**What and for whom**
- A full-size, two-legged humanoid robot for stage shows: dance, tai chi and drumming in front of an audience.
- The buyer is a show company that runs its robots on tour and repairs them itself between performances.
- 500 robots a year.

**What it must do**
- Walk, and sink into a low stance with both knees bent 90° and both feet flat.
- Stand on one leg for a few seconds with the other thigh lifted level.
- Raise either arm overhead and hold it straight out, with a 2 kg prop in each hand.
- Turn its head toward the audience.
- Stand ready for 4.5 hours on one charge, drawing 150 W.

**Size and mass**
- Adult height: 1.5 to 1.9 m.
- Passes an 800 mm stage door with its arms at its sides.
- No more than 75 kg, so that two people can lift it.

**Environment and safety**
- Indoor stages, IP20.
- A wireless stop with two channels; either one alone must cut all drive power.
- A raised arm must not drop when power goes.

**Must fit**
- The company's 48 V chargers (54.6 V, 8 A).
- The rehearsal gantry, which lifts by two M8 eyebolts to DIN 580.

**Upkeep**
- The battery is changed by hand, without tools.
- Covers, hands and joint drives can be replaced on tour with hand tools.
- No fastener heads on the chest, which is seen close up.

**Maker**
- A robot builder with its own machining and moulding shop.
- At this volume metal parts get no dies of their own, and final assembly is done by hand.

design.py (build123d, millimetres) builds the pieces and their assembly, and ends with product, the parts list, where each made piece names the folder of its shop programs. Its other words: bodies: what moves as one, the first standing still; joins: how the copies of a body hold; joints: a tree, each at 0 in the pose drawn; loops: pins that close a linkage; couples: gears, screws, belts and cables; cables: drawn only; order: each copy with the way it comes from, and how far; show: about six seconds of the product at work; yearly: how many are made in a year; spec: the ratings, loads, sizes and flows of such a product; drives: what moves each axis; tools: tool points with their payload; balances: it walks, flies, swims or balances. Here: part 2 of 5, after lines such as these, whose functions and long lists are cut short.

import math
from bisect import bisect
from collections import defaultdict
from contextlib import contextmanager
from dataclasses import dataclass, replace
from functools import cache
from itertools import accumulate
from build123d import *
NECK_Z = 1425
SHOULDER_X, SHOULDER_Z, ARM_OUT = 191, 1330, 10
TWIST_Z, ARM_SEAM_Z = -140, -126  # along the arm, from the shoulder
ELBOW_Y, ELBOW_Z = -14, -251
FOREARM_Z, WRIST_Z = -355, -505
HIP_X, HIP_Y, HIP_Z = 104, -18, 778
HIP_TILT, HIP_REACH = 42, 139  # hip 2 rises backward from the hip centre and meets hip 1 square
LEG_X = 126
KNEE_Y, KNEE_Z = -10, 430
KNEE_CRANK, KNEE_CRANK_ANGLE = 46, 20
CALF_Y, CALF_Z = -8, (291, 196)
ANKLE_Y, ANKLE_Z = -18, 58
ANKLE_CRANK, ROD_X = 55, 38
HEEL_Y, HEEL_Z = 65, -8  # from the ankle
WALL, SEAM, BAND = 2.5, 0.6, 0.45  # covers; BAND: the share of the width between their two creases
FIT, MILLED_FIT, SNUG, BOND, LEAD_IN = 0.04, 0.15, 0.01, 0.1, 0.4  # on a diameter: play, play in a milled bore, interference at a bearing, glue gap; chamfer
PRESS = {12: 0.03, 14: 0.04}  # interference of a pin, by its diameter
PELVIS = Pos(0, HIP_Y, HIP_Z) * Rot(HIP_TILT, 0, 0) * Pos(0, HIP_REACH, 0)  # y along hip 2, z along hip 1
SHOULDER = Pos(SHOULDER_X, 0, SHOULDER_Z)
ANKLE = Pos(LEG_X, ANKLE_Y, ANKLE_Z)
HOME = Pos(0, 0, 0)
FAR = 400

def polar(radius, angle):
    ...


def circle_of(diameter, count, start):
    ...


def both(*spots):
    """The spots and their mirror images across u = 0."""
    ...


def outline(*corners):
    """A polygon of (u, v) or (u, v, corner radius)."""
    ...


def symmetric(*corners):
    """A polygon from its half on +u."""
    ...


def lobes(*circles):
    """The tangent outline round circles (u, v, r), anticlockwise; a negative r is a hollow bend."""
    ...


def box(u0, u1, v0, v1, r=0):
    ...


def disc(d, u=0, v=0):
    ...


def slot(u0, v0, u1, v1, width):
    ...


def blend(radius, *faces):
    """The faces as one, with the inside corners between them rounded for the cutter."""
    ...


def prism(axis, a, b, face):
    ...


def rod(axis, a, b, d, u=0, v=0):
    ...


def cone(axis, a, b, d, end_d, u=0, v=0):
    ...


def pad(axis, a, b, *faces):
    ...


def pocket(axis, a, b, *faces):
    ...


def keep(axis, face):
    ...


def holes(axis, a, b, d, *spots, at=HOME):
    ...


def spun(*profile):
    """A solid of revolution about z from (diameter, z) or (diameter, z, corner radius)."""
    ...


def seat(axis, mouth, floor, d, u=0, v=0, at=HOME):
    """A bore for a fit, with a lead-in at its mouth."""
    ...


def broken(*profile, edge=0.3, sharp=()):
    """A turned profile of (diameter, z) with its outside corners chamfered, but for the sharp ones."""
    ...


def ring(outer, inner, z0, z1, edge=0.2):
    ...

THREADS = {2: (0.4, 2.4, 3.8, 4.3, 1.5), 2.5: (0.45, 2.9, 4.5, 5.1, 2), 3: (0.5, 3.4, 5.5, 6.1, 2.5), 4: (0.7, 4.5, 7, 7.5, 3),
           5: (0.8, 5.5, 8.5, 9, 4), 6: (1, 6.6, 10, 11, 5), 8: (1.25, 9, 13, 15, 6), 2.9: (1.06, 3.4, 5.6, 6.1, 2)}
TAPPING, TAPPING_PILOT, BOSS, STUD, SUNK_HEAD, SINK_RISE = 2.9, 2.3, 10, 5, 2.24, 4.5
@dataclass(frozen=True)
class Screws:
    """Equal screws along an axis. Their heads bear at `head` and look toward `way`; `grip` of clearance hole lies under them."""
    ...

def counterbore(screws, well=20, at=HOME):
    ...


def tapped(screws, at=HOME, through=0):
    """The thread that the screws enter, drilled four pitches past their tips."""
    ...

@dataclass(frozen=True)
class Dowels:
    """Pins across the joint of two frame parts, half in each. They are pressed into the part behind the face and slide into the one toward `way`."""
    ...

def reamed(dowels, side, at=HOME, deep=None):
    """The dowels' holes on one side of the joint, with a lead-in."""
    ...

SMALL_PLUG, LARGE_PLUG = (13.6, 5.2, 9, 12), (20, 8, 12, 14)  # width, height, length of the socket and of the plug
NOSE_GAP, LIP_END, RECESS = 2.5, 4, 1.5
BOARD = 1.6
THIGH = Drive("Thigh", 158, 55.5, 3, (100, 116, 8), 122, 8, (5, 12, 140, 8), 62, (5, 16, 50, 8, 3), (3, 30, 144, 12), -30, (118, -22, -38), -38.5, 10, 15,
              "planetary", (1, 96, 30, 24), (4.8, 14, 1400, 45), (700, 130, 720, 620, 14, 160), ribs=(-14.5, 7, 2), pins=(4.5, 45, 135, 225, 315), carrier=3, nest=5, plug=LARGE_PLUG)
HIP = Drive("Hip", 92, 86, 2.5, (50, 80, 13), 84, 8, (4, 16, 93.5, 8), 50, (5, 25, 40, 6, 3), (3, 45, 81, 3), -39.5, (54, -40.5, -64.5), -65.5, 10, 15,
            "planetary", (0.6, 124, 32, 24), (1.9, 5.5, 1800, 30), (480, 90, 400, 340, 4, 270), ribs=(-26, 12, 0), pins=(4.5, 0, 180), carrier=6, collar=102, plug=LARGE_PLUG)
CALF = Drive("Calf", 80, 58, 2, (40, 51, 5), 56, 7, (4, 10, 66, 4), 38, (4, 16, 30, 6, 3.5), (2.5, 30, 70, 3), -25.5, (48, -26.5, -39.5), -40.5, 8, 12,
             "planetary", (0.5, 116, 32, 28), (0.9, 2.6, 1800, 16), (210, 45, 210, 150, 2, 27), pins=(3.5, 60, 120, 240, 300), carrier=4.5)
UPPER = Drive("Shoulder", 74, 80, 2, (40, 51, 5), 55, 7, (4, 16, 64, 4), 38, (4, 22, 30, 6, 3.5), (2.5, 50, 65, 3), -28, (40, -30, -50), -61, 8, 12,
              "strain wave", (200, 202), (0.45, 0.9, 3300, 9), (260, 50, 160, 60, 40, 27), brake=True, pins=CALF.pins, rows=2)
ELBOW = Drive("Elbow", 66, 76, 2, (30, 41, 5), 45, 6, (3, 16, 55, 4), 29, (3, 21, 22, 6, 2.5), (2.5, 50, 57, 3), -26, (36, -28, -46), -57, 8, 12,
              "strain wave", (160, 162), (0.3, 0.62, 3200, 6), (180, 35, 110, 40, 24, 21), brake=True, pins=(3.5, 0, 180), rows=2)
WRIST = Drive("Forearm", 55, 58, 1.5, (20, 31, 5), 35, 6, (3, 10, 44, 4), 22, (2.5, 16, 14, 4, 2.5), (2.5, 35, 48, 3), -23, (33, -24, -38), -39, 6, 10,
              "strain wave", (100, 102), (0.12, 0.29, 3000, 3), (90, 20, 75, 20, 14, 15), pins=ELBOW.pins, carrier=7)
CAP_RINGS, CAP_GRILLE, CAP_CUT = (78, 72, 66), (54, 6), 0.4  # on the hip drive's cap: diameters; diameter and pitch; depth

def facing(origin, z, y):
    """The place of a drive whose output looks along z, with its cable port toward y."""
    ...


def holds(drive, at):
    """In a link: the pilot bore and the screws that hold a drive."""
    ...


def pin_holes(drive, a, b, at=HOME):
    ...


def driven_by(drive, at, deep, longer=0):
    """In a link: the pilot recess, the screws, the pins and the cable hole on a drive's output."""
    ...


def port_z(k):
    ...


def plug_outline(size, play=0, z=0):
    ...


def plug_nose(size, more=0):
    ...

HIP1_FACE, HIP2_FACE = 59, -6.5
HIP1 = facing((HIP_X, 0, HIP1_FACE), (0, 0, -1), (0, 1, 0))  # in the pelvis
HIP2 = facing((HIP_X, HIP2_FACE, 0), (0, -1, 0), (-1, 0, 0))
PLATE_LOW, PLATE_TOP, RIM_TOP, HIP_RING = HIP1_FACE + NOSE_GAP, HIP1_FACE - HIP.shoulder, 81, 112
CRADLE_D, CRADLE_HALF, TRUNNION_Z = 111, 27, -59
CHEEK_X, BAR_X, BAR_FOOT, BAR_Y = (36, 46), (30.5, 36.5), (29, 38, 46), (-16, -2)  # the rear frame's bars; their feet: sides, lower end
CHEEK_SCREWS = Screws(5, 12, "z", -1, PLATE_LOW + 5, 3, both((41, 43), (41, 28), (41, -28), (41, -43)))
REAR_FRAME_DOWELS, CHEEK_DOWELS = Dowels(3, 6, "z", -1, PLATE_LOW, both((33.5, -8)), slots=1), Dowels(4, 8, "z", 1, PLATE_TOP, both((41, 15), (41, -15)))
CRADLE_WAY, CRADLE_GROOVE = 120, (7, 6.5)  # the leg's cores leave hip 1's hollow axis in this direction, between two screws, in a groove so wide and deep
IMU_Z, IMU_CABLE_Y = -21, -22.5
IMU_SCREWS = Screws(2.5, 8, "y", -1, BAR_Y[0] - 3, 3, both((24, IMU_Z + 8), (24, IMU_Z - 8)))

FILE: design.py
def make_imu():
    face = IMU_SCREWS.head
    with BuildPart() as part:
        pad("y", face, BAR_Y[0], box(-28, 28, IMU_Z - 12, IMU_Z + 12, 3))
        pad("y", face - 7, face, box(-20, 20, IMU_Z - 9, IMU_Z + 9, 2))
        pocket("y", face - 7, face - 6, box(-18, 18, IMU_Z - 7, IMU_Z + 7, 1))
        counterbore(IMU_SCREWS, 0)
    return part.part


def cradle_groove():
    return slot(0, 0, *polar(40, CRADLE_WAY), CRADLE_GROOVE[0])


def make_cradle():
    """Turned by hip 1, it carries the hip 2 drive."""
    here, bore = Pos(-HIP_X, 0, 0), HIP.collar + 1
    with BuildPart() as part:
        pad("y", -CRADLE_HALF, CRADLE_HALF, blend(10, lobes((0, 0, CRADLE_D / 2), (-16, -50.5, 6), (16, -50.5, 6)), box(-28, 28, 30, HIP1_FACE + RECESS)))
        add(rod("z", TRUNNION_Z, -54, 20))
        add(rod("z", TRUNNION_Z - 7, TRUNNION_Z, 15 + SNUG))
        holes("y", HIP.plate / 2, CRADLE_HALF, bore)
        holes("y", -CRADLE_HALF, -HIP.plate / 2, bore)
        holds(HIP, here * HIP2)
        driven_by(HIP, here * HIP1, 13)
        pocket("z", HIP1_FACE - CRADLE_GROOVE[1], FAR, cradle_groove())
        holes("z", -CRADLE_D, HIP1_FACE - HIP.out_screws().head, 10, *HIP.out_screws().spots)  # the key reaches the hip 1 screws through these
        for angle in (-45, -20, 5, 30, 150, 175, 200, 225):
            holes("x", bore / 2 - 1, CRADLE_D, 4.2, (-14, 0), at=Rot(0, -angle, 0))
    return part.part


HIP_CENTRE = PELVIS * Pos(HIP_X, -HIP_REACH, 0) * Rot(-90, 0, 0)  # z toward the hip 2 drive
PITCH_FACE, KNEE_FACE, NECK_SCREW_EXTRA = HIP_X + 6.5, 136, 5
HIP_PITCH = facing((PITCH_FACE - HIP_X, 0, 0), (1, 0, 0), (0, 0, 1))


RING_HALF, RING_POCKET, RING_FILLET = 27, 25, 3
BELL_D, BELL_Z, BELL_FLAT = (68, 102), 98, -30  # at hip 2's output and at its mouth; its mouth; the flat that carries the junction
RING_PAD = (88, 14)  # a flat pad that looks up, and its twin behind: distance from the hip axis, half length
RING_RIBS = {-1: (82.5, 40), 1: (96, 80)}  # on the drive's side and the thigh's: the radius that the ribs keep from the hip axis, and the height at which they begin
JUNCTION_X, JUNCTION_Z, JUNCTION_OUTLET = (-51, -25), 102.5, 8.5
JUNCTION_SCREWS = Screws(3, 8, "x", -1, BELL_FLAT - 3, 3, both((30, JUNCTION_Z)))


def bell_profile():
    top = HIP_REACH + HIP2_FACE + RECESS
    return (0, BELL_Z), (BELL_D[1], BELL_Z), (BELL_D[1], BELL_Z + 12, 12), (BELL_D[0], top), (0, top)


def make_hip_ring():
    """The yoke that hip 2 turns: a bell, open at both sides for its screws, whose flanks run on as ribs round the ring of the hip pitch drive and end in two pads."""
    top, half, (reach, long) = HIP_REACH + HIP2_FACE + RECESS, THIGH.plate / 2, RING_PAD
    under = top - RECESS - HIP.out_screws(NECK_SCREW_EXTRA).head
    near, far = (Vector(reach - r, v).rotate(Axis.Z, HIP_TILT) for r, v in ((-9, long + 2), (3, -long)))
    flank = ((far.X, far.Y, 3), (near.X, near.Y, -9), (BELL_D[1] / 2 + 0.5, BELL_Z - 0.5, 0.5))
    with BuildPart() as part:
        pad("x", -RING_HALF, RING_HALF, lobes((0, 0, 84), *flank, *((-u, v, r) for u, v, r in reversed(flank))))
        add(spun(*bell_profile()))
        pocket("x", -FAR, BELL_FLAT, box(-FAR, FAR, 0, FAR))
        for side, (radius, low) in RING_RIBS.items():
            pocket("x", side * half, side * FAR, box(-FAR, FAR, -FAR, low), box(-RING_POCKET, RING_POCKET, 0, under, 4.2))
            add(facing((side * half, 0, 0), (side, 0, 0), (0, 0, 1)) * spun((0, 0), (2 * radius, 0, RING_FILLET), (2 * radius, 2 * RING_HALF), (0, 2 * RING_HALF)), mode=Mode.SUBTRACT)
        for way in (1, -1):  # seats for the fixture that zeroes the leg
            add([Rot(way * (90 - HIP_TILT), 0, 0) * Pos(x, v, reach) * spun((0, -4), (3.3, -3), (3.3, 1), (0, 1)) for x in (-21, -10) for v in (-7, 7)], mode=Mode.SUBTRACT)
        holds(THIGH, HIP_PITCH)
        driven_by(HIP, HIP_CENTRE.inverse() * PELVIS * HIP2, top - RECESS - under + 1, NECK_SCREW_EXTRA)
        pocket("x", -half, half, box(-11, 11, under - 28, under, 4.2))  # the leg's cores and their plug come out here
        tapped(JUNCTION_SCREWS)
    return part.part


def make_junction():
    """Hip 2's cores plug into it. The leads to the hip pitch drive and into the thigh are moulded in, and each ends in a plug"""
    with BuildPart() as part:
        pad("y", -13, 13, box(*JUNCTION_X, JUNCTION_Z - 6, JUNCTION_Z + 6, 1.5))
        pad("x", JUNCTION_SCREWS.head, BELL_FLAT, slot(*JUNCTION_SCREWS.spots[0], *JUNCTION_SCREWS.spots[1], 9))
        add(junction_inlet() * prism("y", -6, 0, plug_nose(LARGE_PLUG)), mode=Mode.SUBTRACT)
        counterbore(JUNCTION_SCREWS, 0)
    return part.part


def junction_inlet():
    return facing((JUNCTION_X[1], 0, JUNCTION_Z), (0, 0, 1), (1, 0, 0))


# ================================================================ thigh and knee (frames and linkage
INNER_X, OUTER_X, SHIN_HUB_X = (109, 116), (138.5, 146.5), (116.5, 136)
CRANK_THICK, LINK_EYE, LINK_PLAY = 8.5, 8, 0.25
LINK_X = (KNEE_FACE - CRANK_THICK - LINK_PLAY - LINK_EYE / 2, sum(SHIN_HUB_X) / 2)  # middles of the link's upper and lower eye
CRANK_WAY = Vector(0, *polar(1, KNEE_CRANK_ANGLE - 90))
CRANK_PIN, LUG_PIN = (Vector(0, y, z) + CRANK_WAY * KNEE_CRANK for y, z in ((HIP_Y, HIP_Z), (KNEE_Y, KNEE_Z)))
KNEE_DRIVE = facing((KNEE_FACE, HIP_Y, HIP_Z), (-1, 0, 0), CRANK_WAY)
KNEE_BEARING_X = (INNER_X[0] - 3, OUTER_X[0] - 1)
THIGH_POSTS = tuple((HIP_Y + y, HIP_Z + z) for y, z in (polar(86, 188), polar(86, -20)))  # beside the knee drive: they close the two plates into a box
THIGH_BAND = (61.5, 66, 95, 248)  # the wall between the two drums: its radii, and its ends in degrees from behind
SPINE_SCREWS = Screws(5, 12, "x", 1, OUTER_X[1] - 5, 3, ((-54, 680), (-50, 620), (-45, 555), (-39, 495)))
POST_SCREWS = Screws(5, 20, "x", 1, OUTER_X[1], OUTER_X[1] - OUTER_X[0], THIGH_POSTS)
SPINE_DOWELS = Dowels(8, 14, "x", 1, OUTER_X[0], ((-42, 525), (-52, 650)), slots=1)  # they line up the knee's bearings and carry the link's force
THIGH_OUT_SCREWS = [Screws(3, 8, "x", 1, OUTER_X[1] + 2.5, 2.5, s) for s in (((-30, 660), (-22, 520)), ((31, 707), (5, 539)), ((-39, 421), (13, 411), (5, 492)))]
THIGH_IN_SCREWS = [Screws(3, 8, "x", -1, x - 2.5, 2.5, s) for x, s in ((KNEE_BEARING_X[0], ((-52, 640), (-42, 520))), (INNER_X[0], ((15, 596),)), (INNER_X[0], ((-41, 428), (17, 440), (4, 496))), (INNER_X[0], ((-35, 676), (-3, 676))))]
THIGH_WINDOWS = (lobes((-4, 632, 12), (-5, 560, 9)),)
HIP_COUPLING, CALF_FUSE, KNEE_COUPLING = (facing((INNER_X[0] - high / 2, y, z), (-1, 0, 0), (0, 0, way)) for high, y, z, way in ((LARGE_PLUG[1], -30, 616, 1), (10, -29, 556, -1), (SMALL_PLUG[1], -25, 512, -1)))
LINK_PIN, LINK_EYE_R, KNEE_LUG_R = 16, 12.5, 15
JOURNAL, LUG_HEAD = LINK_PIN - 0.06, 20  # in the link's bushes
LINK_BELLY = (70, 250)  # from the lower eye; between these the link is thicker, against buckling
LINK_WASHER = (20, 2, 3)
CRANK_SCREW = Screws(3, 8, "z", 1, CRANK_THICK + LINK_EYE + 2 * LINK_PLAY + LINK_WASHER[1], LINK_WASHER[1], ((0, KNEE_CRANK),), True)
LUG_SCREW = Screws(3, 8, "x", -1, SHIN_HUB_X[0], LINK_WASHER[1], ((LUG_PIN.Y, LUG_PIN.Z),), True)
LUG_SPAN = SHIN_HUB_X[1] - SHIN_HUB_X[0] - LINK_WASHER[1]
KNEE_BEARING = (20, 37, 12, 9)  # tapered roller bearing 32904: bore, outside, width, width of the cup


def knee_seat(mouth, way):
    _, outer, _, width = KNEE_BEARING
    seat("x", mouth, mouth + way * width, outer - 4 * SNUG, KNEE_Y, KNEE_Z)
    holes("x", mouth, mouth + way * (width + 1), outer - 4, (KNEE_Y, KNEE_Z))


def thigh_wall():
    """The spine, which runs on as a band round the front of the crank."""
    inner, outer, start, end = THIGH_BAND
    at = lambda r, angle: (HIP_Y + polar(r, angle)[0], HIP_Z + polar(r, angle)[1])
    top, low = SPINE_SCREWS.spots[0], SPINE_SCREWS.spots[-1]
    return lobes((*low, 7.5), (*at(inner + 4.1, end), 4), (HIP_Y, HIP_Z, -inner), (*at(outer - 2.15, start), 2.2), (HIP_Y, HIP_Z, outer), (*at(outer + 12.1, end - 22), -12), (*top, 7.5))


def knee_end(screws):
    """A thigh plate's end round the knee's bearing, with an ear for each of the cover's two lower screws."""
    front, rear, _ = screws.spots
    return (*front, 5), (KNEE_Y, KNEE_Z, 26), (*rear, 5)


def make_thigh_inner_plate():
    front, rear = THIGH_POSTS
    with BuildPart() as part:
        pad("x", *INNER_X, lobes((HIP_Y, HIP_Z, THIGH_BAND[1]), (*front, 7), (-96, 675, -28), *knee_end(THIGH_IN_SCREWS[2]), (52, 660, -30), (*rear, 7)))
        pad("x", INNER_X[1], INNER_X[1] + 2.5, disc(62, HIP_Y, HIP_Z))
        pad("x", KNEE_BEARING_X[0], INNER_X[0], disc(46, KNEE_Y, KNEE_Z), *(disc(8, *p) for p in THIGH_IN_SCREWS[0].spots))
        pad("x", INNER_X[1], OUTER_X[0], thigh_wall(), disc(14, *front), disc(14, *rear))
        pocket("x", *INNER_X, *THIGH_WINDOWS)
        driven_by(THIGH, HIP_CENTRE * HIP_PITCH, 8.5)
        knee_seat(KNEE_BEARING_X[0], 1)
        reamed(SPINE_DOWELS, -1)
        for screws in (SPINE_SCREWS, POST_SCREWS, *THIGH_IN_SCREWS):
            tapped(screws)
    return part.part


def make_thigh_outer_plate():
    front, rear = THIGH_POSTS
    with BuildPart() as part:
        pad("x", *OUTER_X, lobes((HIP_Y, HIP_Z, THIGH.d / 2), (*front, 6), (-96, 680, -30), *knee_end(THIGH_OUT_SCREWS[2]), (52, 680, -30), (*rear, 6)))
        pad("x", OUTER_X[0] - 2, OUTER_X[0], disc(46, KNEE_Y, KNEE_Z))
        pocket("x", *OUTER_X, *THIGH_WINDOWS)
        holds(THIGH, KNEE_DRIVE)
        knee_seat(OUTER_X[1], -1)
        counterbore(SPINE_SCREWS, 5)
        counterbore(POST_SCREWS, 0)
        reamed(SPINE_DOWELS, 1, deep=OUTER_X[1] - OUTER_X[0])
        for screws in THIGH_OUT_SCREWS:
            tapped(screws, through=3)
    return part.part


def make_knee_crank():
    """In one piece with its pin."""
    with BuildPart() as part:
        pad("z", -RECESS, CRANK_THICK, lobes((0, 0, 35), (0, KNEE_CRANK, 12)))
        add(rod("z", CRANK_THICK, CRANK_SCREW.head - CRANK_SCREW.grip, JOURNAL, 0, KNEE_CRANK))
        driven_by(THIGH, HOME, CRANK_THICK)
        tapped(CRANK_SCREW)
    return part.part

def link_outline():
    """Bent round the knee's shaft, and forward to stay inside the cover. Its origin is the lower eye."""
    y, z = (CRANK_PIN - LUG_PIN).Y, (CRANK_PIN - LUG_PIN).Z
    return lobes((0, 0, LINK_EYE_R), (-6, 40, 20), (39.3, 103, -50), (y, z, LINK_EYE_R), (14, 104, 41), (-14.5, 43, -14))


def make_knee_link():
    (upper, lower), (low, high), half = LINK_X, LINK_BELLY, LINK_EYE / 2
    with BuildPart() as part:
        pad("x", upper - half, lower + half, link_outline())
        pocket("x", upper - half, lower - half, box(-FAR, FAR, -FAR, low))
        pocket("x", upper + half, lower + half, box(-FAR, FAR, high, FAR))
        for x, eye in ((upper, CRANK_PIN - LUG_PIN), (lower, Vector())):
            seat("x", x + half, x - half, LINK_PIN + 2 - 3 * SNUG, eye.Y, eye.Z)
    return part.part


def lug_pin_profile():
    """It is pressed lightly through both cheeks of the shin's fork, for a screw clamp to push out, and is a little short, so that its end screw pulls on them."""
    return broken((0, 1.5), (LUG_HEAD, 1.5), (LUG_HEAD, 0), (JOURNAL, 0), (JOURNAL, 0.1 - LUG_SPAN), (0, 0.1 - LUG_SPAN))


def make_lug_pin():
    with BuildPart() as part:
        add(spun(*lug_pin_profile()))
        holes("z", -LUG_SPAN, 11 - LUG_SPAN, LUG_SCREW.m)
    return part.part


def make_end_washer(d, thick, m):
    """Holds what sits on a pin, under a countersunk screw."""
    clear, head = THREADS[m][1], SUNK_HEAD * m
    with BuildPart() as part:
        add(spun(*broken((clear, 0), (d, 0), (d, thick), (head, thick), (clear, thick - (head - clear) / 2))))
    return part.part


def make_calf_fuse():
    with BuildPart() as part:
        pad("z", -5, 5, box(-7, 7, -12, 12, 2))
    return part.part


def make_taper_ring(cup):
    """The cup, or the cone with its rollers. The cup's back is z = 0."""
    bore, outer, width, deep = KNEE_BEARING
    with BuildPart() as part:
        add(spun(*broken((30, 0), (outer, 0), (outer, deep), (34, deep), edge=0.2) if cup else broken((bore, 0), (26, 0), (26, 0.6), (30.1, 0.6), (34.3, 10), (28, 11.4), (28, width), (bore, width), edge=0.2)))
    return part.part


CONE_PROUD = KNEE_BEARING[2] - KNEE_BEARING[3]
KNEE_ENDS = (KNEE_BEARING_X[0] - CONE_PROUD, OUTER_X[1] + CONE_PROUD)
KNEE_SPAN = KNEE_ENDS[1] - KNEE_ENDS[0]
KNEE_SCREW = Screws(5, 12, "x", -1, KNEE_ENDS[0] - 3.5, 3.7, ((KNEE_Y, KNEE_Z),), True)
KNEE_WASHER = (28, 3.5, KNEE_SCREW.m)


def knee_shaft_profile():
    return broken((0, 3), (25, 3), (25, 0), (20 + SNUG, 0), (20 + SNUG, 0.2 - KNEE_SPAN), (0, 0.2 - KNEE_SPAN))


def make_knee_shaft():
    with BuildPart() as part:
        add(spun(*knee_shaft_profile()))
        holes("z", -KNEE_SPAN, 13 - KNEE_SPAN, KNEE_SCREW.m)
    return part.part


# ================================================================ shin, ankle and foot
SHIN_HALF, FORK_TOP, FORK_IN, FORK_OUT, LUG_R = 24, 47, 23, 31, 17
LINK_SLOT_Y = KNEE_Y - 2
CALF_DRIVES = [facing((LEG_X + s * (SHIN_HALF + NOSE_GAP), CALF_Y, z), (s, 0, 0), (0, -1, 0)) for s, z in zip((-1, 1), CALF_Z)]
CALF_HOUSINGS = [at * Rot(0, 0, -45 * s) for s, at in zip((-1, 1), CALF_DRIVES)]  # the ports look forward and up
FORK_SCREWS = Screws(4, 12, "z", -1, FORK_TOP - 3, 3, both((11, -9), (11, 9)))
SHIN_SIDE_SCREWS = [Screws(3, 10, "x", s, LEG_X + s * (SHIN_HALF + 4.3), 4.3, ((-18, 130),), True) for s in (1, -1)]
SHIN_TOP_SCREW = Screws(3, 8, "x", 1, LEG_X + SHIN_HALF + 2.5, 2.5, ((-27, 339),))
CALF_SCREWS = Screws(3, 8, "y", 1, 37.5, 2.5, ((LEG_X - 8, 243.5), (LEG_X + 8, 243.5)))
SOLE, FOOT_PLATE, FOOT_WAIST = 5, 11, 39
BRACKET_Z = SOLE + FOOT_PLATE - ANKLE_Z
BRACKET_SCREWS = Screws(5, 10, "z", 1, BRACKET_Z + 3, 3, both((10, -43), (10, 43)))
HEEL_SCREWS = Screws(5, 10, "z", 1, BRACKET_Z + 3, 3, both((16.5, HEEL_Y)))
SHOE_SCREWS = Screws(TAPPING, 13, "z", -1, BRACKET_Z - 6, 6, ((0, -152), *both((37, -108), (32, 40))))
ANKLE_CAP_SCREWS = Screws(2, 6, "z", 1, 2, 2, circle_of(29, 3, 90))  # on the cap
ANKLE_CAP_TOP, ANKLE_CAP_GROOVES = 5, [(polar(6, angle), polar(12, angle)) for angle in range(0, 360, 60)]
ROLL_CAP, ROLL_CAP_SCREWS = (42, 7), replace(ANKLE_CAP_SCREWS, spots=circle_of(29, 6, 90))  # diameter, height
ROLL_CAP_GROOVES = [*((polar(9, angle), polar(9, angle + 120)) for angle in (90, 210, 330)), *((polar(9, angle), polar(16, angle + turn)) for angle in (90, 210, 330) for turn in (-32, 32))]
FORK_DOWELS = Dowels(4, 8, "z", -1, FORK_TOP, ((0, -10), (0, 10)))
BRACKET_DOWELS, HEEL_DOWELS = Dowels(4, 8, "z", 1, BRACKET_Z, ((0, -43), (0, 43)), slots=1), Dowels(4, 8, "z", 1, BRACKET_Z, ((0, HEEL_Y - 6), (0, HEEL_Y + 6)))
ANKLE_BEARING = (12, 22, 10, 7, 18)  # spherical plain bearing GE12C: bore, outside, widths of ball and race, sphere
ROD_END, ROD_NUT = (6, 13, 22, 7, 34), (6, 10, 3)  # bore and thread, ball, head, its width, length to the shank's end; thread, across flats, height
CRANK_BALL, HEEL_BALL = 4.5, 7  # half widths; the heel's ball is necked, to tilt with the sole
ROD_BAR, ROD_BAR_END = (9, 11), 21  # section; from the eye
ANKLE_PIN, BALL_PROUD = ANKLE_BEARING[0], (ANKLE_BEARING[2] - ANKLE_BEARING[3]) / 2
PIN_CAP, ROD_SPACER = (21, 17, 5), 1  # on the crank's pin: diameters, height
CRANK_PIN_SCREW = Screws(6, 22, "z", 1, CRANK_BALL + PIN_CAP[2], PIN_CAP[2] + 2 * CRANK_BALL + ROD_SPACER, ((0, 0),), True)
HEEL_PIN_SCREW = Screws(6, 25, "z", 1, HEEL_BALL, 2 * HEEL_BALL, ((0, 0),), button=True)
ANKLE_ENDS = [facing(Vector(way) * FORK_OUT, way, (0, 0, 1)) for way in ((1, 0, 0), (-1, 0, 0), (0, 1, 0), (0, -1, 0))]
ROD_LENGTHS = [z - ANKLE_Z - HEEL_Z for z in CALF_Z]


def link_slot():
    """It makes the shin's lug a fork."""
    half = LINK_EYE / 2 + LINK_PLAY
    return box(LINK_X[1] - half, LINK_X[1] + half, LUG_PIN.Z - 34, KNEE_Z + 32, 4)


def make_shin_frame():
    upper, lower = CALF_Z
    foot, sides = ANKLE_Z + FORK_TOP, (LEG_X - SHIN_HALF, LEG_X + SHIN_HALF)
    with BuildPart() as part:
        calf = lobes((ANKLE_Y - 14, foot + 2, 2), (ANKLE_Y + 14, foot + 2, 2), (CALF_Y, lower, 43), (CALF_Y, upper, 43), (-24, 332, 16), (CALF_Y, upper, 43), (CALF_Y, lower, 43))
        pad("x", *sides, calf)
        pad("x", *SHIN_HUB_X, blend(9, calf, lobes((KNEE_Y, KNEE_Z, 22), (-26, 325, 9), (-10, 325, 10), (LUG_PIN.Y, LUG_PIN.Z, KNEE_LUG_R))))
        pocket("y", LINK_SLOT_Y, FAR, link_slot())
        for side, z, at in zip((-1, 1), CALF_Z, CALF_HOUSINGS):
            pocket("x", LEG_X - side * (SHIN_HALF - 3), LEG_X - side * SHIN_HALF, slot(CALF_Y, z, CALF_Y - 40, z + 40, 17))  # for the plug
            holes("x", LEG_X + side * (SHIN_HALF - CALF.plate), LEG_X - side * SHIN_HALF, CALF.d + 1, (CALF_Y, z))
            holds(CALF, at)
        for side, x in zip((1, -1), sides):
            pocket("x", x, x + side * 0.6, box(-50, -22.5, 122, 146, 5.5))  # clears the draft of the front cover's seats
        pocket("x", *sides, slot(-38, 243.5, -31, 243.5, 11), slot(-28, 143, -2, 143, 11))
        seat("x", SHIN_HUB_X[1], SHIN_HUB_X[0], 20, KNEE_Y, KNEE_Z)
        seat("x", SHIN_HUB_X[1], SHIN_HUB_X[0], JOURNAL - SNUG, LUG_PIN.Y, LUG_PIN.Z)
        holes("x", SHIN_HUB_X[0], SHIN_HUB_X[0] + LINK_WASHER[1], LINK_WASHER[0] + 0.5, (LUG_PIN.Y, LUG_PIN.Z))
        reamed(FORK_DOWELS, -1, ANKLE)
        tapped(FORK_SCREWS, ANKLE)
        for screws in (*SHIN_SIDE_SCREWS, SHIN_TOP_SCREW, CALF_SCREWS):
            tapped(screws)
    return part.part


def ankle_seat(at, screws):
    _, outer, _, width, _ = ANKLE_BEARING
    seat("z", 0, -width, outer - 2 * SNUG, at=at)
    holes("z", FORK_IN - FORK_OUT, 0, outer - 2.5, at=at)
    tapped(screws, at)


def make_ankle_fork():
    with BuildPart() as part:
        pad("y", -LUG_R, LUG_R, symmetric((19, FORK_TOP, 6), (FORK_OUT, 32, 14), (FORK_OUT, -LUG_R), (FORK_IN, -LUG_R), (FORK_IN, 30, 10), (16.5, FORK_TOP - 7, 6)))
        keep("x", outline((-LUG_R, FORK_TOP), (-LUG_R, -LUG_R, LUG_R), (LUG_R, -LUG_R, LUG_R), (LUG_R, FORK_TOP)))
        pocket("x", -FORK_OUT, FORK_OUT, slot(-6, 25, 6, 25, 9))
        for at in ANKLE_ENDS[:2]:
            ankle_seat(at, ANKLE_CAP_SCREWS)
        counterbore(FORK_SCREWS, 8)
        reamed(FORK_DOWELS, 1)
    return part.part


def make_ankle_cross():
    """The balls of the four bearings are clamped against its ends."""
    end = FORK_OUT + BALL_PROUD - ANKLE_BEARING[2]
    with BuildPart() as part:
        pad("z", -11, 11, symmetric((11, end), (11, 11, 5), (end, 11), (end, -11), (11, -11, 5), (11, -end)))
        for at in ANKLE_ENDS:
            seat("z", end - FORK_OUT, -FORK_OUT, ANKLE_PIN + SNUG - PRESS[ANKLE_PIN], at=at)
    return part.part


def ankle_pin_profile():
    return broken((0, 1.5), (15, 1.5), (15, 0), (ANKLE_PIN + SNUG, 0), (ANKLE_PIN + SNUG, -24), (0, -24))


def make_ankle_pin():
    with BuildPart() as part:
        add(spun(*ankle_pin_profile()))
        holes("z", -14, 1.5, 6)  # thread for the puller
    return part.part


def ankle_cap_profile():
    return broken((19.5, 0), (2 * LUG_R, 0), (2 * LUG_R, 2), (24, 2), (22, ANKLE_CAP_TOP), (0, ANKLE_CAP_TOP), (0, 3.5), (19.5, 3.5))


def make_ankle_cap():
    with BuildPart() as part:
        add(spun(*ankle_cap_profile()))
        counterbore(ANKLE_CAP_SCREWS, 0)
        pocket("z", ANKLE_CAP_TOP - CAP_CUT, ANKLE_CAP_TOP, *(slot(*a, *b, 1) for a, b in ANKLE_CAP_GROOVES))
    return part.part


def roll_cap_profile():
    d, high = ROLL_CAP
    return broken((19.5, 0), (d, 0), (d, 3), (d - 10, high), (0, high), (0, 3.5), (19.5, 3.5))


def make_roll_cap():
    """Over each bearing of the roll axis."""
    high = ROLL_CAP[1]
    with BuildPart() as part:
        add(spun(*roll_cap_profile()))
        counterbore(ROLL_CAP_SCREWS, high)
        pocket("z", high - 1, high, *(slot(*a, *b, 1.5) for a, b in ROLL_CAP_GROOVES))
    return part.part


def make_foot_bracket():
    base = BRACKET_Z + 7
    with BuildPart() as part:
        pad("z", BRACKET_Z, base, box(-LUG_R, LUG_R, -50, 50, 5))
        for side in (1, -1):
            pad("y", side * FORK_IN, side * FORK_OUT, outline((-LUG_R, base), (LUG_R, base), (LUG_R, LUG_R, LUG_R), (-LUG_R, LUG_R, LUG_R)))
        pocket("z", BRACKET_Z, base, box(-11, 11, -17, 17, 5))
        for at in ANKLE_ENDS[2:]:
            ankle_seat(at, ROLL_CAP_SCREWS)
        counterbore(BRACKET_SCREWS, 4)
        reamed(BRACKET_DOWELS, 1)
    return part.part


def make_heel_post():
    base = BRACKET_Z + 7
    with BuildPart() as part:
        pad("y", HEEL_Y - 11, HEEL_Y + 11, box(-22, 22, BRACKET_Z, base))
        pad("x", -11, 11, outline((HEEL_Y - 11, base), (HEEL_Y + 11, base), (HEEL_Y + 11, HEEL_Z + 11, 11), (HEEL_Y - 11, HEEL_Z + 11, 11)))
        seat("x", 11, -11, 14, HEEL_Y, HEEL_Z)
        counterbore(HEEL_SCREWS, 4)
        reamed(HEEL_DOWELS, 1)
    return part.part


def heel_pin_profile():
    end = ROD_X - HEEL_BALL
    return broken((0, end), (9, end), (9, end - 4), (14 + PRESS[14], end - 8), (14 + PRESS[14], 8 - end), (9, 4 - end), (9, -end), (0, -end))


def make_heel_pin():
    with BuildPart() as part:
        add(spun(*heel_pin_profile()))
        for end in (Pos(0, 0, ROD_X), Rot(180, 0, 0) * Pos(0, 0, ROD_X)):
            tapped(HEEL_PIN_SCREW, end)
    return part.part


def foot_outline():
    """From the ankle: a round toe, widest at the ball, a waist, and a narrower heel."""
    side = ((15, -108, 37), (FOOT_WAIST + 300, 4, -300), (13, 67, 31))
    return lobes(*((-u, v, r) for u, v, r in reversed(side)), (0, -140, 43), *side)


def make_foot_plate():
    low = BRACKET_Z - FOOT_PLATE
    with BuildPart() as part:
        pad("z", low, BRACKET_Z, foot_outline())
        pocket("z", low + 3, BRACKET_Z, box(-19, 19, -128, -60, 7), box(-28, 28, -30, 20, 7))
        rim = foot_outline().outer_wire()
        holes("z", BRACKET_Z - 6, BRACKET_Z, 4.4, *(tuple(rim.closest_points(p)[0])[:2] for p in ((0, -FAR, 0), (0, FAR, 0), *both((60, -150, 0), (60, -85, 0), (60, -10, 0), (60, 60, 0)))))  # notches
        tapped(BRACKET_SCREWS, through=5)
        tapped(HEEL_SCREWS, through=5)
        counterbore(SHOE_SCREWS, 5)
        reamed(BRACKET_DOWELS, -1)
        reamed(HEEL_DOWELS, -1)
    return part.part


def sole_notches():
    rim = foot_outline().outer_wire()
    return [tuple(rim.closest_points(p)[0])[:2] for p in both((30, -220, 0), (80, -190, 0), (60, -120, 0), (60, -50, 0), (60, 25, 0), (70, 110, 0), (15, 120, 0))]


def make_sole():
    with BuildPart() as part:
        pad("z", 0, SOLE, foot_outline())
        holes("z", 0, SOLE, 4, *sole_notches())
        holes("z", 0, SOLE, 7, *SHOE_SCREWS.spots)  # the shoe's screws come out through these
    return part.part


def make_ankle_crank():
    with BuildPart() as part:
        face = ROD_X - CRANK_BALL - ROD_SPACER - SHIN_HALF - NOSE_GAP
        pad("z", -RECESS, face, lobes((0, 0, 22), (-19, -27, -8), (0, -ANKLE_CRANK, 9), (19, -27, -8)))
        driven_by(CALF, HOME, face)
        holes("z", -RECESS, face, CRANK_PIN_SCREW.m, (0, -ANKLE_CRANK))
    return part.part


def make_pushrod(length):
    """A slotted bar, tapped at both ends for the rod ends. Its origin is the upper eye."""
    (thick, wide), (m, *_, shank) = ROD_BAR, ROD_END
    first = shank + 10
    count = round((length - 2 * first) / 22)
    step = (length - 2 * first + 10) / count
    with BuildPart() as part:
        pad("z", ROD_BAR_END - length, -ROD_BAR_END, box(-thick / 2, thick / 2, -wide / 2, wide / 2))
        pocket("x", -thick, thick, *(slot(0, -first - k * step, 0, 10 - first - (k + 1) * step, 4.3) for k in range(count)))
        holes("z", -shank - 4, -ROD_BAR_END, m)
        holes("z", ROD_BAR_END - length, shank + 4 - length, m)
    return part.part


def make_rod_end():
    """Its eye lies along x, and its shank points down."""
    m, ball, head, wide, length = ROD_END
    with BuildPart() as part:
        Sphere(head / 2, rotation=(0, 90, 0))
        keep("y", box(-wide / 2, wide / 2, -head, head))
        add(spun((0, -8), (wide - 0.4, -8), (m, -15), (m, -length), (0, -length)))
        Sphere(ball / 2 + 0.03, rotation=(0, 90, 0), mode=Mode.SUBTRACT)
        add([cone("x", s * 2.4, s * 3.9, ball - 1.4, ball + 5) for s in (1, -1)], mode=Mode.SUBTRACT)
    return part.part


def make_rod_ball(half):
    m, ball, *_ = ROD_END
    with BuildPart() as part:
        Sphere(ball / 2)
        add(rod("z", -half, half, m + 1.8))
        keep("x", box(-ball, ball, -half, half))
        holes("z", -ball, ball, m + 0.1)
    return part.part


def pin_cap_profile():
    (large, small, high), m = PIN_CAP, CRANK_PIN_SCREW.m
    clear, head = THREADS[m][1], SUNK_HEAD * m
    return (clear, 0), (large, 0), (large, 1), (small, high), (head, high), (clear, high - (head - clear) / 2)


def make_pin_cap():
    """Keeps the rod end on the crank's pin."""
    with BuildPart() as part:
        add(spun(*pin_cap_profile()))
    return part.part


def make_ball(size):
    bore, _, width, _, sphere = size
    with BuildPart() as part:
        Sphere(sphere / 2)
        keep("x", box(-sphere, sphere, -width / 2, width / 2))
        holes("z", -sphere, sphere, bore)
    return part.part


def make_ball_race(size):
    _, outer, _, width, sphere = size
    with BuildPart() as part:
        Cylinder(outer / 2, width)
        Sphere(sphere / 2 + 0.03, mode=Mode.SUBTRACT)
    return part.part


# ================================================================ arms (yoke and carrier
YOKE_X, YOKE_HALF, ROLL_FACE, ELBOW_FACE = (-48, -39), 28, -40, -40
SHOULDER_PITCH = facing((YOKE_X[0] + RECESS, 0, 0), (1, 0, 0), (0, 0, -1))  # from the shoulder
SHOULDER_ROLL = facing((0, ROLL_FACE, 0), (0, -1, 0), (-1, 0, 0))
ROLL_HOUSING = facing((0, ROLL_FACE, 0), (0, -1, 0), (-1, 0, 1))  # its socket lies under the shoulder cap
ARM_TWIST = facing((0, 0, TWIST_Z), (0, 0, -1), (0, 1, 0))  # in the arm
ELBOW_DRIVE = facing((ELBOW_FACE, ELBOW_Y, ELBOW_Z), (-1, 0, 0), (0, 0, 1))
ELBOW_OUTPUT = ELBOW_DRIVE * Rot(0, 0, 15)  # the cable runs between two screws
FOREARM_PORT_Z = FOREARM_Z - port_z(WRIST)
FOREARM_TWIST = facing((0, 0, FOREARM_Z), (0, 0, -1), (-1, 0, 0))
ELBOW_SCREW_EXTRA, SLEEVE_TOP, SLEEVE_PAD_Z, SLEEVE_D, HUB_D = 4, -292, -309, 60, 54
SHOULDER_CAP_SCREWS = Screws(3, 8, "z", 1, YOKE_HALF + 2.5, 2.5, ((-43, -20), (-43, 20)))
CARRIER_Y, CARRIER_HALF, TWIST_SLEEVE_D, TWIST_SLEEVE_TOP = -37, 17.5, 73, -57  # the face between the carrier and the sleeve round the arm twist drive
CARRIER_SCREWS = [Screws(4, length, "y", -1, CARRIER_Y + 5.5 - length, length - 5.5, both((x, z))) for length, x, z in ((10, 13.5, -64), (8, 12.5, -102))]
CARRIER_DOWELS = Dowels(4, 8, "y", -1, CARRIER_Y, both((13.5, -75)))
ARM_FRONT_SCREWS = Screws(3, 14, "y", 1, ROLL_FACE + RECESS, 8, both((14.5, -49.5)))  # from behind, into the front cover's posts
ARM_BACK_SCREWS = Screws(3, 8, "y", 1, ROLL_FACE + RECESS + 2.5, 2.5, both((7, -49.5)))
SLEEVE_SCREWS = [Screws(3, 8, "x", s, s * 24.5, 2.5, ((-8, -158), (10, -176))) for s in (1, -1)]
FOREARM_ARM_SCREWS = Screws(4, 10, "x", -1, ELBOW_FACE - 3.5, 5, both((11, -297.5)))
FOREARM_PINS = both((11, -305))
SLEEVE_LUGS, SLEEVE_LUG, SLEEVE_LUG_Z = range(0, 360, 45), (2, 11), -340  # round the sleeve's lower end: angles; height and width; top
FOREARM_RING = [(Screws(2.5, 8, "x", 1, 30.6, 3.7, ((0, FOREARM_Z - 6.5),), True), Rot(0, 0, angle)) for angle in range(0, 360, 45)]
ELBOW_BOSS_Y, ELBOW_BEVEL = -32, 3.5
GUARD, GUARD_FACE = (56, 34, 2), ELBOW_FACE - ELBOW.out_screws(ELBOW_SCREW_EXTRA).head  # a ring over the cable's groove: diameters, thickness
GUARD_SCREWS = Screws(2.5, 8, "z", 1, GUARD[2], GUARD[2], circle_of(47, 8, 22.5))
GUARD_PLACE = facing((GUARD_FACE, ELBOW_Y, ELBOW_Z), (-1, 0, 0), (0, -ELBOW_Y, FOREARM_PORT_Z - ELBOW_Z))


def make_shoulder_yoke():
    front = ROLL_FACE + NOSE_GAP
    with BuildPart() as part:
        pad("y", front, front + UPPER.plate, lobes((0, 0, UPPER.d / 2 + 0.5), (-35, 36, -8), (-44, 26, 2), (-44, -26, 2), (-35, -36, -8)))
        pad("x", *YOKE_X, box(front, 30, -YOKE_HALF, YOKE_HALF))
        holds(UPPER, ROLL_HOUSING)
        driven_by(UPPER, SHOULDER_PITCH, 7.5)
        pocket("x", YOKE_X[1] - 3.5, YOKE_X[1], slot(0, 0, 21.5, 0, 6), slot(21.5, -10, 21.5, 10, 6))  # cable way
        tapped(SHOULDER_CAP_SCREWS)
        tapped(replace(SHOULDER_CAP_SCREWS, way=-1, head=-SHOULDER_CAP_SCREWS.head))
    return part.part


def make_arm_carrier():
    face = ROLL_FACE + RECESS
    with BuildPart() as part:
        pad("y", face - 11, CARRIER_Y, lobes((0, 0, 23), (-20, -56, 3), (3 - CARRIER_HALF, -113, 3), (CARRIER_HALF - 3, -113, 3), (20, -56, 3)))
        keep("y", symmetric((23, 30), (23, -57), (CARRIER_HALF, -84, 10), (CARRIER_HALF, -120)))
        keep("x", outline((face, 30), (face - 11, 30), (face - 11, -55), (-47, -55), (-47, -72), (-45.5, -72), (-45.5, -84), (-43.5, -84), (-43.5, -120), (CARRIER_Y, -120), (CARRIER_Y, TWIST_SLEEVE_TOP), (face, TWIST_SLEEVE_TOP)))
        driven_by(UPPER, SHOULDER_ROLL, 9.5)
        pocket("y", face - 11, face - 7.5, slot(0, 0, 0, -46, 6))  # cable way
        pocket("y", face - 11, face, slot(0, -40, 0, -49, 6))  # passes the plug
        reamed(CARRIER_DOWELS, 1)
        for screws in CARRIER_SCREWS:
            counterbore(screws, 8)
        counterbore(ARM_FRONT_SCREWS, 0)
        add(ARM_FRONT_SCREWS.rods(8.5, -12, -ARM_FRONT_SCREWS.grip), mode=Mode.SUBTRACT)
        tapped(ARM_BACK_SCREWS)
    return part.part


def make_twist_sleeve():
    """The upper arm's bone: a tube round the arm twist drive."""
    low = TWIST_Z + NOSE_GAP
    with BuildPart() as part:
        pad("z", low, TWIST_SLEEVE_TOP, lobes((0, 0, TWIST_SLEEVE_D / 2), (2 - CARRIER_HALF, CARRIER_Y + 2, 2), (CARRIER_HALF - 2, CARRIER_Y + 2, 2)))
        holes("z", low + ELBOW.plate, TWIST_SLEEVE_TOP, ELBOW.d + 1)
        holds(ELBOW, ARM_TWIST)
        pocket("y", 0, FAR, box(-10, 10, TWIST_Z - port_z(ELBOW) - 6, 0, 4))  # for the plug
        reamed(CARRIER_DOWELS, -1, deep=4.5)
        for screws in CARRIER_SCREWS:
            tapped(screws, through=3)
    return part.part


def make_elbow_bracket():
    top, under, low, side = TWIST_Z + RECESS, TWIST_Z - 2.5 - ELBOW_SCREW_EXTRA, -213, ELBOW_FACE + NOSE_GAP
    with BuildPart() as part:
        pad("x", -22, 22, box(-18, 19, low, top))
        pad("y", ELBOW_BOSS_Y, -18, box(-18, 18, -212, -193, 4.5))
        chamfer(part.faces().sort_by(Axis.Y)[0].edges(), ELBOW_BEVEL)
        pad("y", -23, -18, box(-16, 16, -181, -164, 5))
        pad("x", side, -22, box(-18, 19, low, -199))
        pad("x", side, side + ELBOW.plate, lobes((ELBOW_Y, ELBOW_Z, ELBOW.d / 2), (16, -205, 3), (-15, -205, 3), (-26, -208, -8)))
        pocket("y", -15, 19, box(-17, 17, low - 10, under, 3))
        driven_by(ELBOW, ARM_TWIST, 7, ELBOW_SCREW_EXTRA)
        holds(ELBOW, ELBOW_DRIVE)
        holes("y", -23, -15, 3.3, *both((11, -172)))
        pocket("x", 0, 22, box(ELBOW_Y - 1, ELBOW_Y + 11, low - 10, -192, 4))  # the cable leaves here for the elbow's socket
        for screws in SLEEVE_SCREWS:
            tapped(screws)
    return part.part


def make_forearm_arm():
    face, back, tail = ELBOW_FACE + RECESS, ELBOW_FACE - ELBOW.out_screws(ELBOW_SCREW_EXTRA).head, -SLEEVE_D / 2 - 0.3
    with BuildPart() as part:
        pad("x", back, tail, lobes((ELBOW_Y, ELBOW_Z, 28), (-11, -313, 6), (13, -313, 6)))
        keep("y", outline((back, -200), (back, -303.5, 6), (tail - 2, -319), (tail, -319), (tail, SLEEVE_PAD_Z - 0.3), (face, SLEEVE_PAD_Z - 0.3), (face, -200)))
        driven_by(ELBOW, ELBOW_OUTPUT, 7.5, ELBOW_SCREW_EXTRA)
        pocket("x", back, face - 3, slot(ELBOW_Y, ELBOW_Z, 0, FOREARM_PORT_Z, 4.5))  # cable way
        pocket("x", back, face, plug_outline(SMALL_PLUG, 0.4, FOREARM_PORT_Z))
        counterbore(FOREARM_ARM_SCREWS, 4)
        holes("x", back, face, 3.5, *FOREARM_PINS)
        tapped(GUARD_SCREWS, GUARD_PLACE, through=3)
    return part.part


def make_cable_guard():
    outer, inner, thick = GUARD
    with BuildPart() as part:
        pad("z", 0, thick, disc(outer))
        holes("z", 0, thick, inner)
        counterbore(GUARD_SCREWS, 0)
    return part.part


def sleeve_lugs():
    high, wide = SLEEVE_LUG
    return blend(2.6, disc(SLEEVE_D), *(Rot(0, 0, angle) * box(0, SLEEVE_D / 2 + high, -wide / 2, wide / 2) for angle in SLEEVE_LUGS))


def make_forearm_sleeve():
    low = FOREARM_Z + NOSE_GAP
    with BuildPart() as part:
        add(rod("z", low, SLEEVE_TOP, SLEEVE_D))
        pad("z", low, SLEEVE_LUG_Z, sleeve_lugs())
        pad("z", SLEEVE_PAD_Z, SLEEVE_TOP, lobes((0, 0, SLEEVE_D / 2), (ELBOW_FACE + RECESS + 3, 16, 3), (ELBOW_FACE + RECESS + 3, -16, 3)))
        holes("z", low + WRIST.plate, SLEEVE_TOP, WRIST.d + 1)
        holds(WRIST, FOREARM_TWIST)
        pocket("x", ELBOW_FACE, 0, plug_outline(SMALL_PLUG, 0.4, FOREARM_PORT_Z))
        holes("y", -FAR, FAR, 2.2, *both((5, -323), (5, -331), (15, -327), (15, -335)))  # vents
        tapped(FOREARM_ARM_SCREWS)
        holes("x", ELBOW_FACE, 0, 3.5, *FOREARM_PINS)
    return part.part


def hub_profile():
    eye, low, top = WRIST.tube - 0.5, FOREARM_Z - 11, FOREARM_Z + RECESS
    return broken((eye, low), (HUB_D - 0.2, low), (HUB_D - 0.2, top), (WRIST.pilot, top), (WRIST.pilot, FOREARM_Z), (eye, FOREARM_Z))


def make_forearm_hub():
    with BuildPart() as part:
        add(spun(*hub_profile()))
        counterbore(replace(WRIST.out_screws(), grip=WRIST.out_screws().head), 9, FOREARM_TWIST)
        pin_holes(WRIST, 0, 11, FOREARM_TWIST)
        for screws, at in FOREARM_RING:
            tapped(screws, at)
    return part.part


# ================================================================ torso frame and electrics
FRAME_Y, FRAME_PLATE, WAIST_HALF, MOUNT_X = 40, 6, 54, (106, 120)
FRAME_OUT = FRAME_Y + FRAME_PLATE
WEB_X, WEB_Z = (89, 97), (1018, 1286)  # two side webs close the plates into a box, and carry the fans
NECK = facing((0, 0, NECK_Z), (0, 0, 1), (0, 1, 0))
NECK_HOUSING = NECK * Rot(0, 0, -90)
FRAME_SCREWS = {part: [Screws(4, 12, "y", s, s * FRAME_OUT, FRAME_PLATE, spots) for s in (-1, 1)] for part, spots in {
    "cheek": both((41, 997), (41, 1022)), "shoulder": both((113, SHOULDER_Z - 32), (113, SHOULDER_Z + 32)), "neck": both((24, 1381)),
    "web": both(*((sum(WEB_X) / 2, z) for z in (1028, 1085, 1142, 1228, 1276)))}.items()}
FRAME_DOWELS = {part: [Dowels(4, 8, "y", s, s * FRAME_Y, spots, slots=2 * (part != "cheek")) for s in (-1, 1)] for part, spots in {
    "cheek": both((41, 1009.5)), "shoulder": both((113, SHOULDER_Z - 24), (113, SHOULDER_Z + 24)), "web": both(*((sum(WEB_X) / 2, z) for z in (1066, 1252)))}.items()}
HOIST_X, HOIST_Z, HOIST_SEAT = 88, 1414, 20  # two seats at the collar's edge, outside the head, take a gantry's eyebolts DIN 580 M8
HOIST_PLUGS = Screws(8, 12, "z", 1, HOIST_Z, 0, both((HOIST_X, 0)))
FRONT_SCREWS = Screws(4, 12, "y", 1, -FRAME_Y, FRAME_PLATE, both((45, 1345), (82, 1285), (28, 1068)))
BELT_SCREWS = Screws(3, 8, "y", -1, -FRAME_OUT - 2.5, 2.5, both((18, 1019)))
BACK_SCREWS = Screws(3, 8, "y", 1, FRAME_OUT + 2.5, 2.5, both((50, 1150), (72, 1368)))
WAIST_SCREWS = [Screws(3, 8, "x", s, s * (WEB_X[1] + 2.5), 2.5, ((43, 1051),)) for s in (1, -1)]
HATCH_SCREW = Screws(3, 8, "y", 1, FRAME_OUT + 2.5, 2.5, ((0, 996),))
PACK_FACE, PACK_PIN, PACK_PIN_END, LATCH_Z = 63, 8, 76, 1341  # the battery slides onto four pins, and its latch catches a stud
PACK_PINS, LATCH_STUD = (Screws(5, 6, "y", 1, FRAME_OUT, 0, spots) for spots in (both((24, 1340), (44, 1130)), ((0, LATCH_Z),)))
LATCH_SCREWS = Screws(3, 8, "y", -1, PACK_FACE, WALL, ((0, LATCH_Z - 15), (0, LATCH_Z + 15)))
INLET_Z = 1018
INLET_SCREWS = Screws(3, 8, "y", 1, FRAME_OUT + 3, 3, both((17, INLET_Z)))
COLLAR_SCREWS = Screws(3, 8, "z", 1, NECK_Z - 5.5, 1.5, both((14, -34), (14, 34)))

TRAY_Z, TRAY_HALF, TRAY_SHEET, TRAY_CORNER, FAN_Z = (1076, 1250), 88, 3, 5, 1185
TRAY_FACE = TRAY_SHEET - FRAME_Y
TRAY_SCREWS = Screws(3, 8, "y", 1, TRAY_FACE, TRAY_SHEET, both((47, 1128), (60, 1243)))
COMPUTER_SCREWS = Screws(3, 6, "y", 1, TRAY_FACE + 3, 3, both((83, 1141), (83, 1229)))
RESISTOR_Z = 1296
RESISTOR_SCREWS = Screws(4, 10, "y", -1, -FRAME_OUT - 4, 4, tuple((x, RESISTOR_Z + z) for x, z in ((-17.5, -18.5), (17.5, 18.5))))
SPEAKER_SCREWS = Screws(3, 8, "y", -1, -FRAME_OUT - 3, 3, both((22, 1102)))
DOCK_SCREWS = Screws(3, 8, "y", 1, FRAME_OUT + 3, 3, both((26, 1120)))


def frame_outline():
    return symmetric((WAIST_HALF, 985, 5), (WAIST_HALF, WEB_Z[0], 12), (WEB_X[1], WEB_Z[0], 5), (WEB_X[1], 1268, 12), (MOUNT_X[1], 1288, 6), (MOUNT_X[1], 1372, 8), (44, 1378, 10), (32, 1390, 5))


def frame_windows():
    return [face for s in (1, -1) for face in (disc(36, s * 78, 1330), slot(s * 76, 1158, s * 76, 1212, 18))]


def make_front_plate():
    with BuildPart() as part:
        pad("y", -FRAME_OUT, -FRAME_Y, frame_outline())
        pocket("y", -FRAME_OUT, -FRAME_Y, box(-42, 42, 1140, 1272, 10), box(-34, 34, 1324, 1362, 10), box(-20, 20, 1030, 1076, 8), *frame_windows())
        for screws in (*(pair[0] for pair in FRAME_SCREWS.values()), FRONT_SCREWS):
            counterbore(screws, 0)
        for dowels in FRAME_DOWELS.values():
            reamed(dowels[0], 1, deep=FRAME_PLATE)
        holes("y", -FRAME_OUT, -FRAME_Y, 4.5, *CONTACTOR_SCREWS.spots, *RECEIVER_SCREWS.spots, *COMPUTER_SCREWS.spots)  # for the screws' tips that pass the tray
        for screws in (BELT_SCREWS, TRAY_SCREWS, POWER_SCREWS, RESISTOR_SCREWS, SPEAKER_SCREWS):
            tapped(screws)
    return part.part


def make_back_plate():
    with BuildPart() as part:
        pad("y", FRAME_Y, FRAME_OUT, frame_outline())
        pocket("y", FRAME_Y, FRAME_OUT, box(-42, 42, 1165, 1315, 10), box(-36, 36, 1036, 1100, 8), box(-14, 14, 1110, 1150, 6), *frame_windows())
        holes("y", FRAME_Y, FRAME_OUT, 9, *FRONT_SCREWS.spots[:4])  # the key reaches the front shell's screws through these
        for pair in FRAME_SCREWS.values():
            counterbore(pair[1], 0)
        for dowels in FRAME_DOWELS.values():
            reamed(dowels[1], 1, deep=FRAME_PLATE)
        holes("y", FRAME_Y, FRAME_OUT, 9, (0, INLET_Z))
        for screws in (BACK_SCREWS, HATCH_SCREW, PACK_PINS, LATCH_STUD, DOCK_SCREWS, INLET_SCREWS, *WAIST_SCREWS):
            tapped(screws)
    return part.part


def make_pelvis_cheek():
    """Joins the sloping pelvis plate to the torso's two plates."""
    front, back = ((PELVIS * Pos(0, v, PLATE_TOP)).position for v in (-49, 52))
    with BuildPart() as part:
        pad("x", *CHEEK_X, outline((front.Y, front.Z), (back.Y, back.Z), (62, 975, 6), (FRAME_Y, 977, 6), (FRAME_Y, 1032), (-FRAME_Y, 1032), (-FRAME_Y, 950, 20), (-12, 901, 4)))
        pocket("x", *CHEEK_X, lobes((0, 1000, 20), (-6, 950, 18), (10, 960, 16)))
        tapped(CHEEK_SCREWS, PELVIS)
        reamed(CHEEK_DOWELS, 1, PELVIS)
        for screws, dowels in zip(FRAME_SCREWS["cheek"], FRAME_DOWELS["cheek"]):
            tapped(screws)
            reamed(dowels, -1)
    return part.part


def make_side_web():
    with BuildPart() as part:
        pad("x", *WEB_X, box(-FRAME_Y, FRAME_Y, *WEB_Z, 3))
        pocket("x", *WEB_X, disc(FAN - 4, FAN_Y, FAN_Z), *(box(-27, 27, z - 22, z + 22, 14) for z in (1052, 1116, 1252)))
        tapped(FAN_SCREWS, through=4)
        for screws, dowels in zip(FRAME_SCREWS["web"], FRAME_DOWELS["web"]):
            tapped(screws)
            reamed(dowels, -1)
    return part.part


def make_shoulder_mount():
    face = SHOULDER_X + YOKE_X[0] + RECESS - NOSE_GAP
    with BuildPart() as part:
        pad("x", *MOUNT_X, box(-FRAME_Y, FRAME_Y, SHOULDER_Z - 42, SHOULDER_Z + 42, 4))
        add(rod("x", MOUNT_X[1], face, 79, 0, SHOULDER_Z))
        holes("x", MOUNT_X[0], face - UPPER.plate, UPPER.d + 1, (0, SHOULDER_Z))
        holds(UPPER, SHOULDER * SHOULDER_PITCH)
        for screws, dowels in zip(FRAME_SCREWS["shoulder"], FRAME_DOWELS["shoulder"]):
            tapped(screws)
            reamed(dowels, -1)
    return part.part


def make_neck_mount():
    top = NECK_Z - NOSE_GAP
    with BuildPart() as part:
        pad("z", 1373, top - 4.5, box(-31, 31, -FRAME_Y, FRAME_Y, 3))
        pad("z", 1386, 1406, blend(8.5, box(-31, 31, -30, 30), slot(-HOIST_X, 0, HOIST_X, 0, HOIST_SEAT)))
        pad("z", 1406, HOIST_Z, *(disc(HOIST_SEAT, *p) for p in HOIST_PLUGS.spots))
        add(rod("z", top - 4.5, top, 56))
        holes("z", 1373, top - WRIST.plate, WRIST.d + 1)
        pocket("y", -FRAME_Y, FRAME_Y, box(-16, 16, 1360, 1400, 6))
        pocket("z", 1373, 1377.5, box(0, FAR, -8.5, 8.5))  # for the plug
        holds(WRIST, NECK)
        tapped(HOIST_PLUGS, through=7)
        for screws in (*FRAME_SCREWS["neck"], COLLAR_SCREWS):
            tapped(screws)
    return part.part


def make_hoist_plug():
    with BuildPart() as part:
        add(spun((0, -HOIST_PLUGS.length), (HOIST_PLUGS.m, -HOIST_PLUGS.length), (HOIST_PLUGS.m, 0), (15, 0), (15, 1, 0.6), (0, 1)))
        pocket("z", -3, 1, outline(*circle_of(4.6, 6, 0)))
    return part.part


FAN, FAN_HOLES, FAN_Y = 60, 50, 4
POWER_BOARD, POWER_Z, SPACER = (150, 120), 1185, 7
POWER_SOCKETS = {"plus": (20, -51), "minus": (-20, -51), "left leg": (54, -46), "right leg": (-54, -46), "left arm": (36, 52), "right arm": (-36, 52), "neck": (18, 52), "resistor": (-62, 28),
                 "computer": (2, 52), "bus": (-16, 52), "left fan": (68, 8), "right fan": (-68, 8), "contactors": (31, -26), "receiver": (-31, -26), "battery": (0, -52), "cut-out": (-49, 54)}
BLADE_FUSES, HEAVY_PITCH = {"left leg": (53, -37), "right leg": (-45.75, -37), "resistor": (-53, 38)}, {"left leg": 7.2, "right leg": 7.2, "resistor": 5}  # the holders' pegs; the XT60 and XT30 sockets' pins
POWER_HOLES = both((60, 47), (57, -27))
POWER_SCREWS = Screws(3, 14, "y", -1, -FRAME_OUT - SPACER - BOARD, SPACER + BOARD, tuple((x, POWER_Z + z) for x, z in POWER_HOLES))
CONTACTOR_X, LOW_UNITS_Z, EARS = 58, 1103, ((-23, -12), (23, 12))  # the receiver lies between the two contactors, each on two ears
CONTACTOR_SCREWS, RECEIVER_SCREWS = (Screws(3, 6, "y", 1, TRAY_FACE + 3, 3, tuple((x + u, LOW_UNITS_Z + v) for x in middles for u, v in EARS)) for middles in ((CONTACTOR_X, -CONTACTOR_X), (0,)))
CONTACTOR_STUD, CONTACTOR_TOP = 9, TRAY_FACE + 50
FAN_SCREWS = Screws(3, 20, "x", 1, WEB_X[1] + 15, 15, tuple((FAN_Y + s * FAN_HOLES / 2, FAN_Z + s * FAN_HOLES / 2) for s in (1, -1)))
COMPUTER_TOP = 1235


def make_tray():
    with BuildPart() as part:
        pad("y", -FRAME_Y, TRAY_FACE, box(-TRAY_HALF, TRAY_HALF, *TRAY_Z, TRAY_CORNER))
        holes("y", -FRAME_Y, TRAY_FACE, 3.4, *TRAY_SCREWS.spots)
        holes("y", -FRAME_Y, TRAY_FACE, 3, *COMPUTER_SCREWS.spots, *CONTACTOR_SCREWS.spots, *RECEIVER_SCREWS.spots)
    return part.part


def make_power_board(pegs=True):
    with BuildPart() as part:
        pad("z", 0, BOARD, box(-POWER_BOARD[0] / 2, POWER_BOARD[0] / 2, -POWER_BOARD[1] / 2, POWER_BOARD[1] / 2))
        holes("z", 0, BOARD, 3.2, *POWER_HOLES)
        if pegs:
            holes("z", 0, BOARD, 2.4, *BLADE_FUSES.values())
            holes("z", 0, BOARD, 2.7, *((x + side * pitch / 2, y) for name, pitch in HEAVY_PITCH.items() for x, y in [POWER_SOCKETS[name]] for side in (1, -1)))
    return part.part


def make_spacer():
    return ring(6, 3.2, 0, SPACER)


def make_fan():
    x0, x1 = WEB_X[1], FAN_SCREWS.head
    with BuildPart() as part:
        pad("x", x0, x1, box(FAN_Y - FAN / 2, FAN_Y + FAN / 2, FAN_Z - FAN / 2, FAN_Z + FAN / 2, 4))
        holes("x", x0, x1, FAN - 3, (FAN_Y, FAN_Z))
        add(rod("x", x0, x1 - 1, 26, FAN_Y, FAN_Z))
        pad("x", x0, x0 + 2, *(slot(FAN_Y, FAN_Z, FAN_Y + y, FAN_Z + z, 3) for y, z in circle_of(FAN + 2, 4, 45)))
        pad("x", x0 + 4, x1 - 2, *(slot(FAN_Y + a[0], FAN_Z + a[1], FAN_Y + b[0], FAN_Z + b[1], 1.6) for a, b in zip(circle_of(22, 7, 0), circle_of(53, 7, 35))))
        holes("x", x0, x1, 3.4, *FAN_SCREWS.spots)
    return part.part
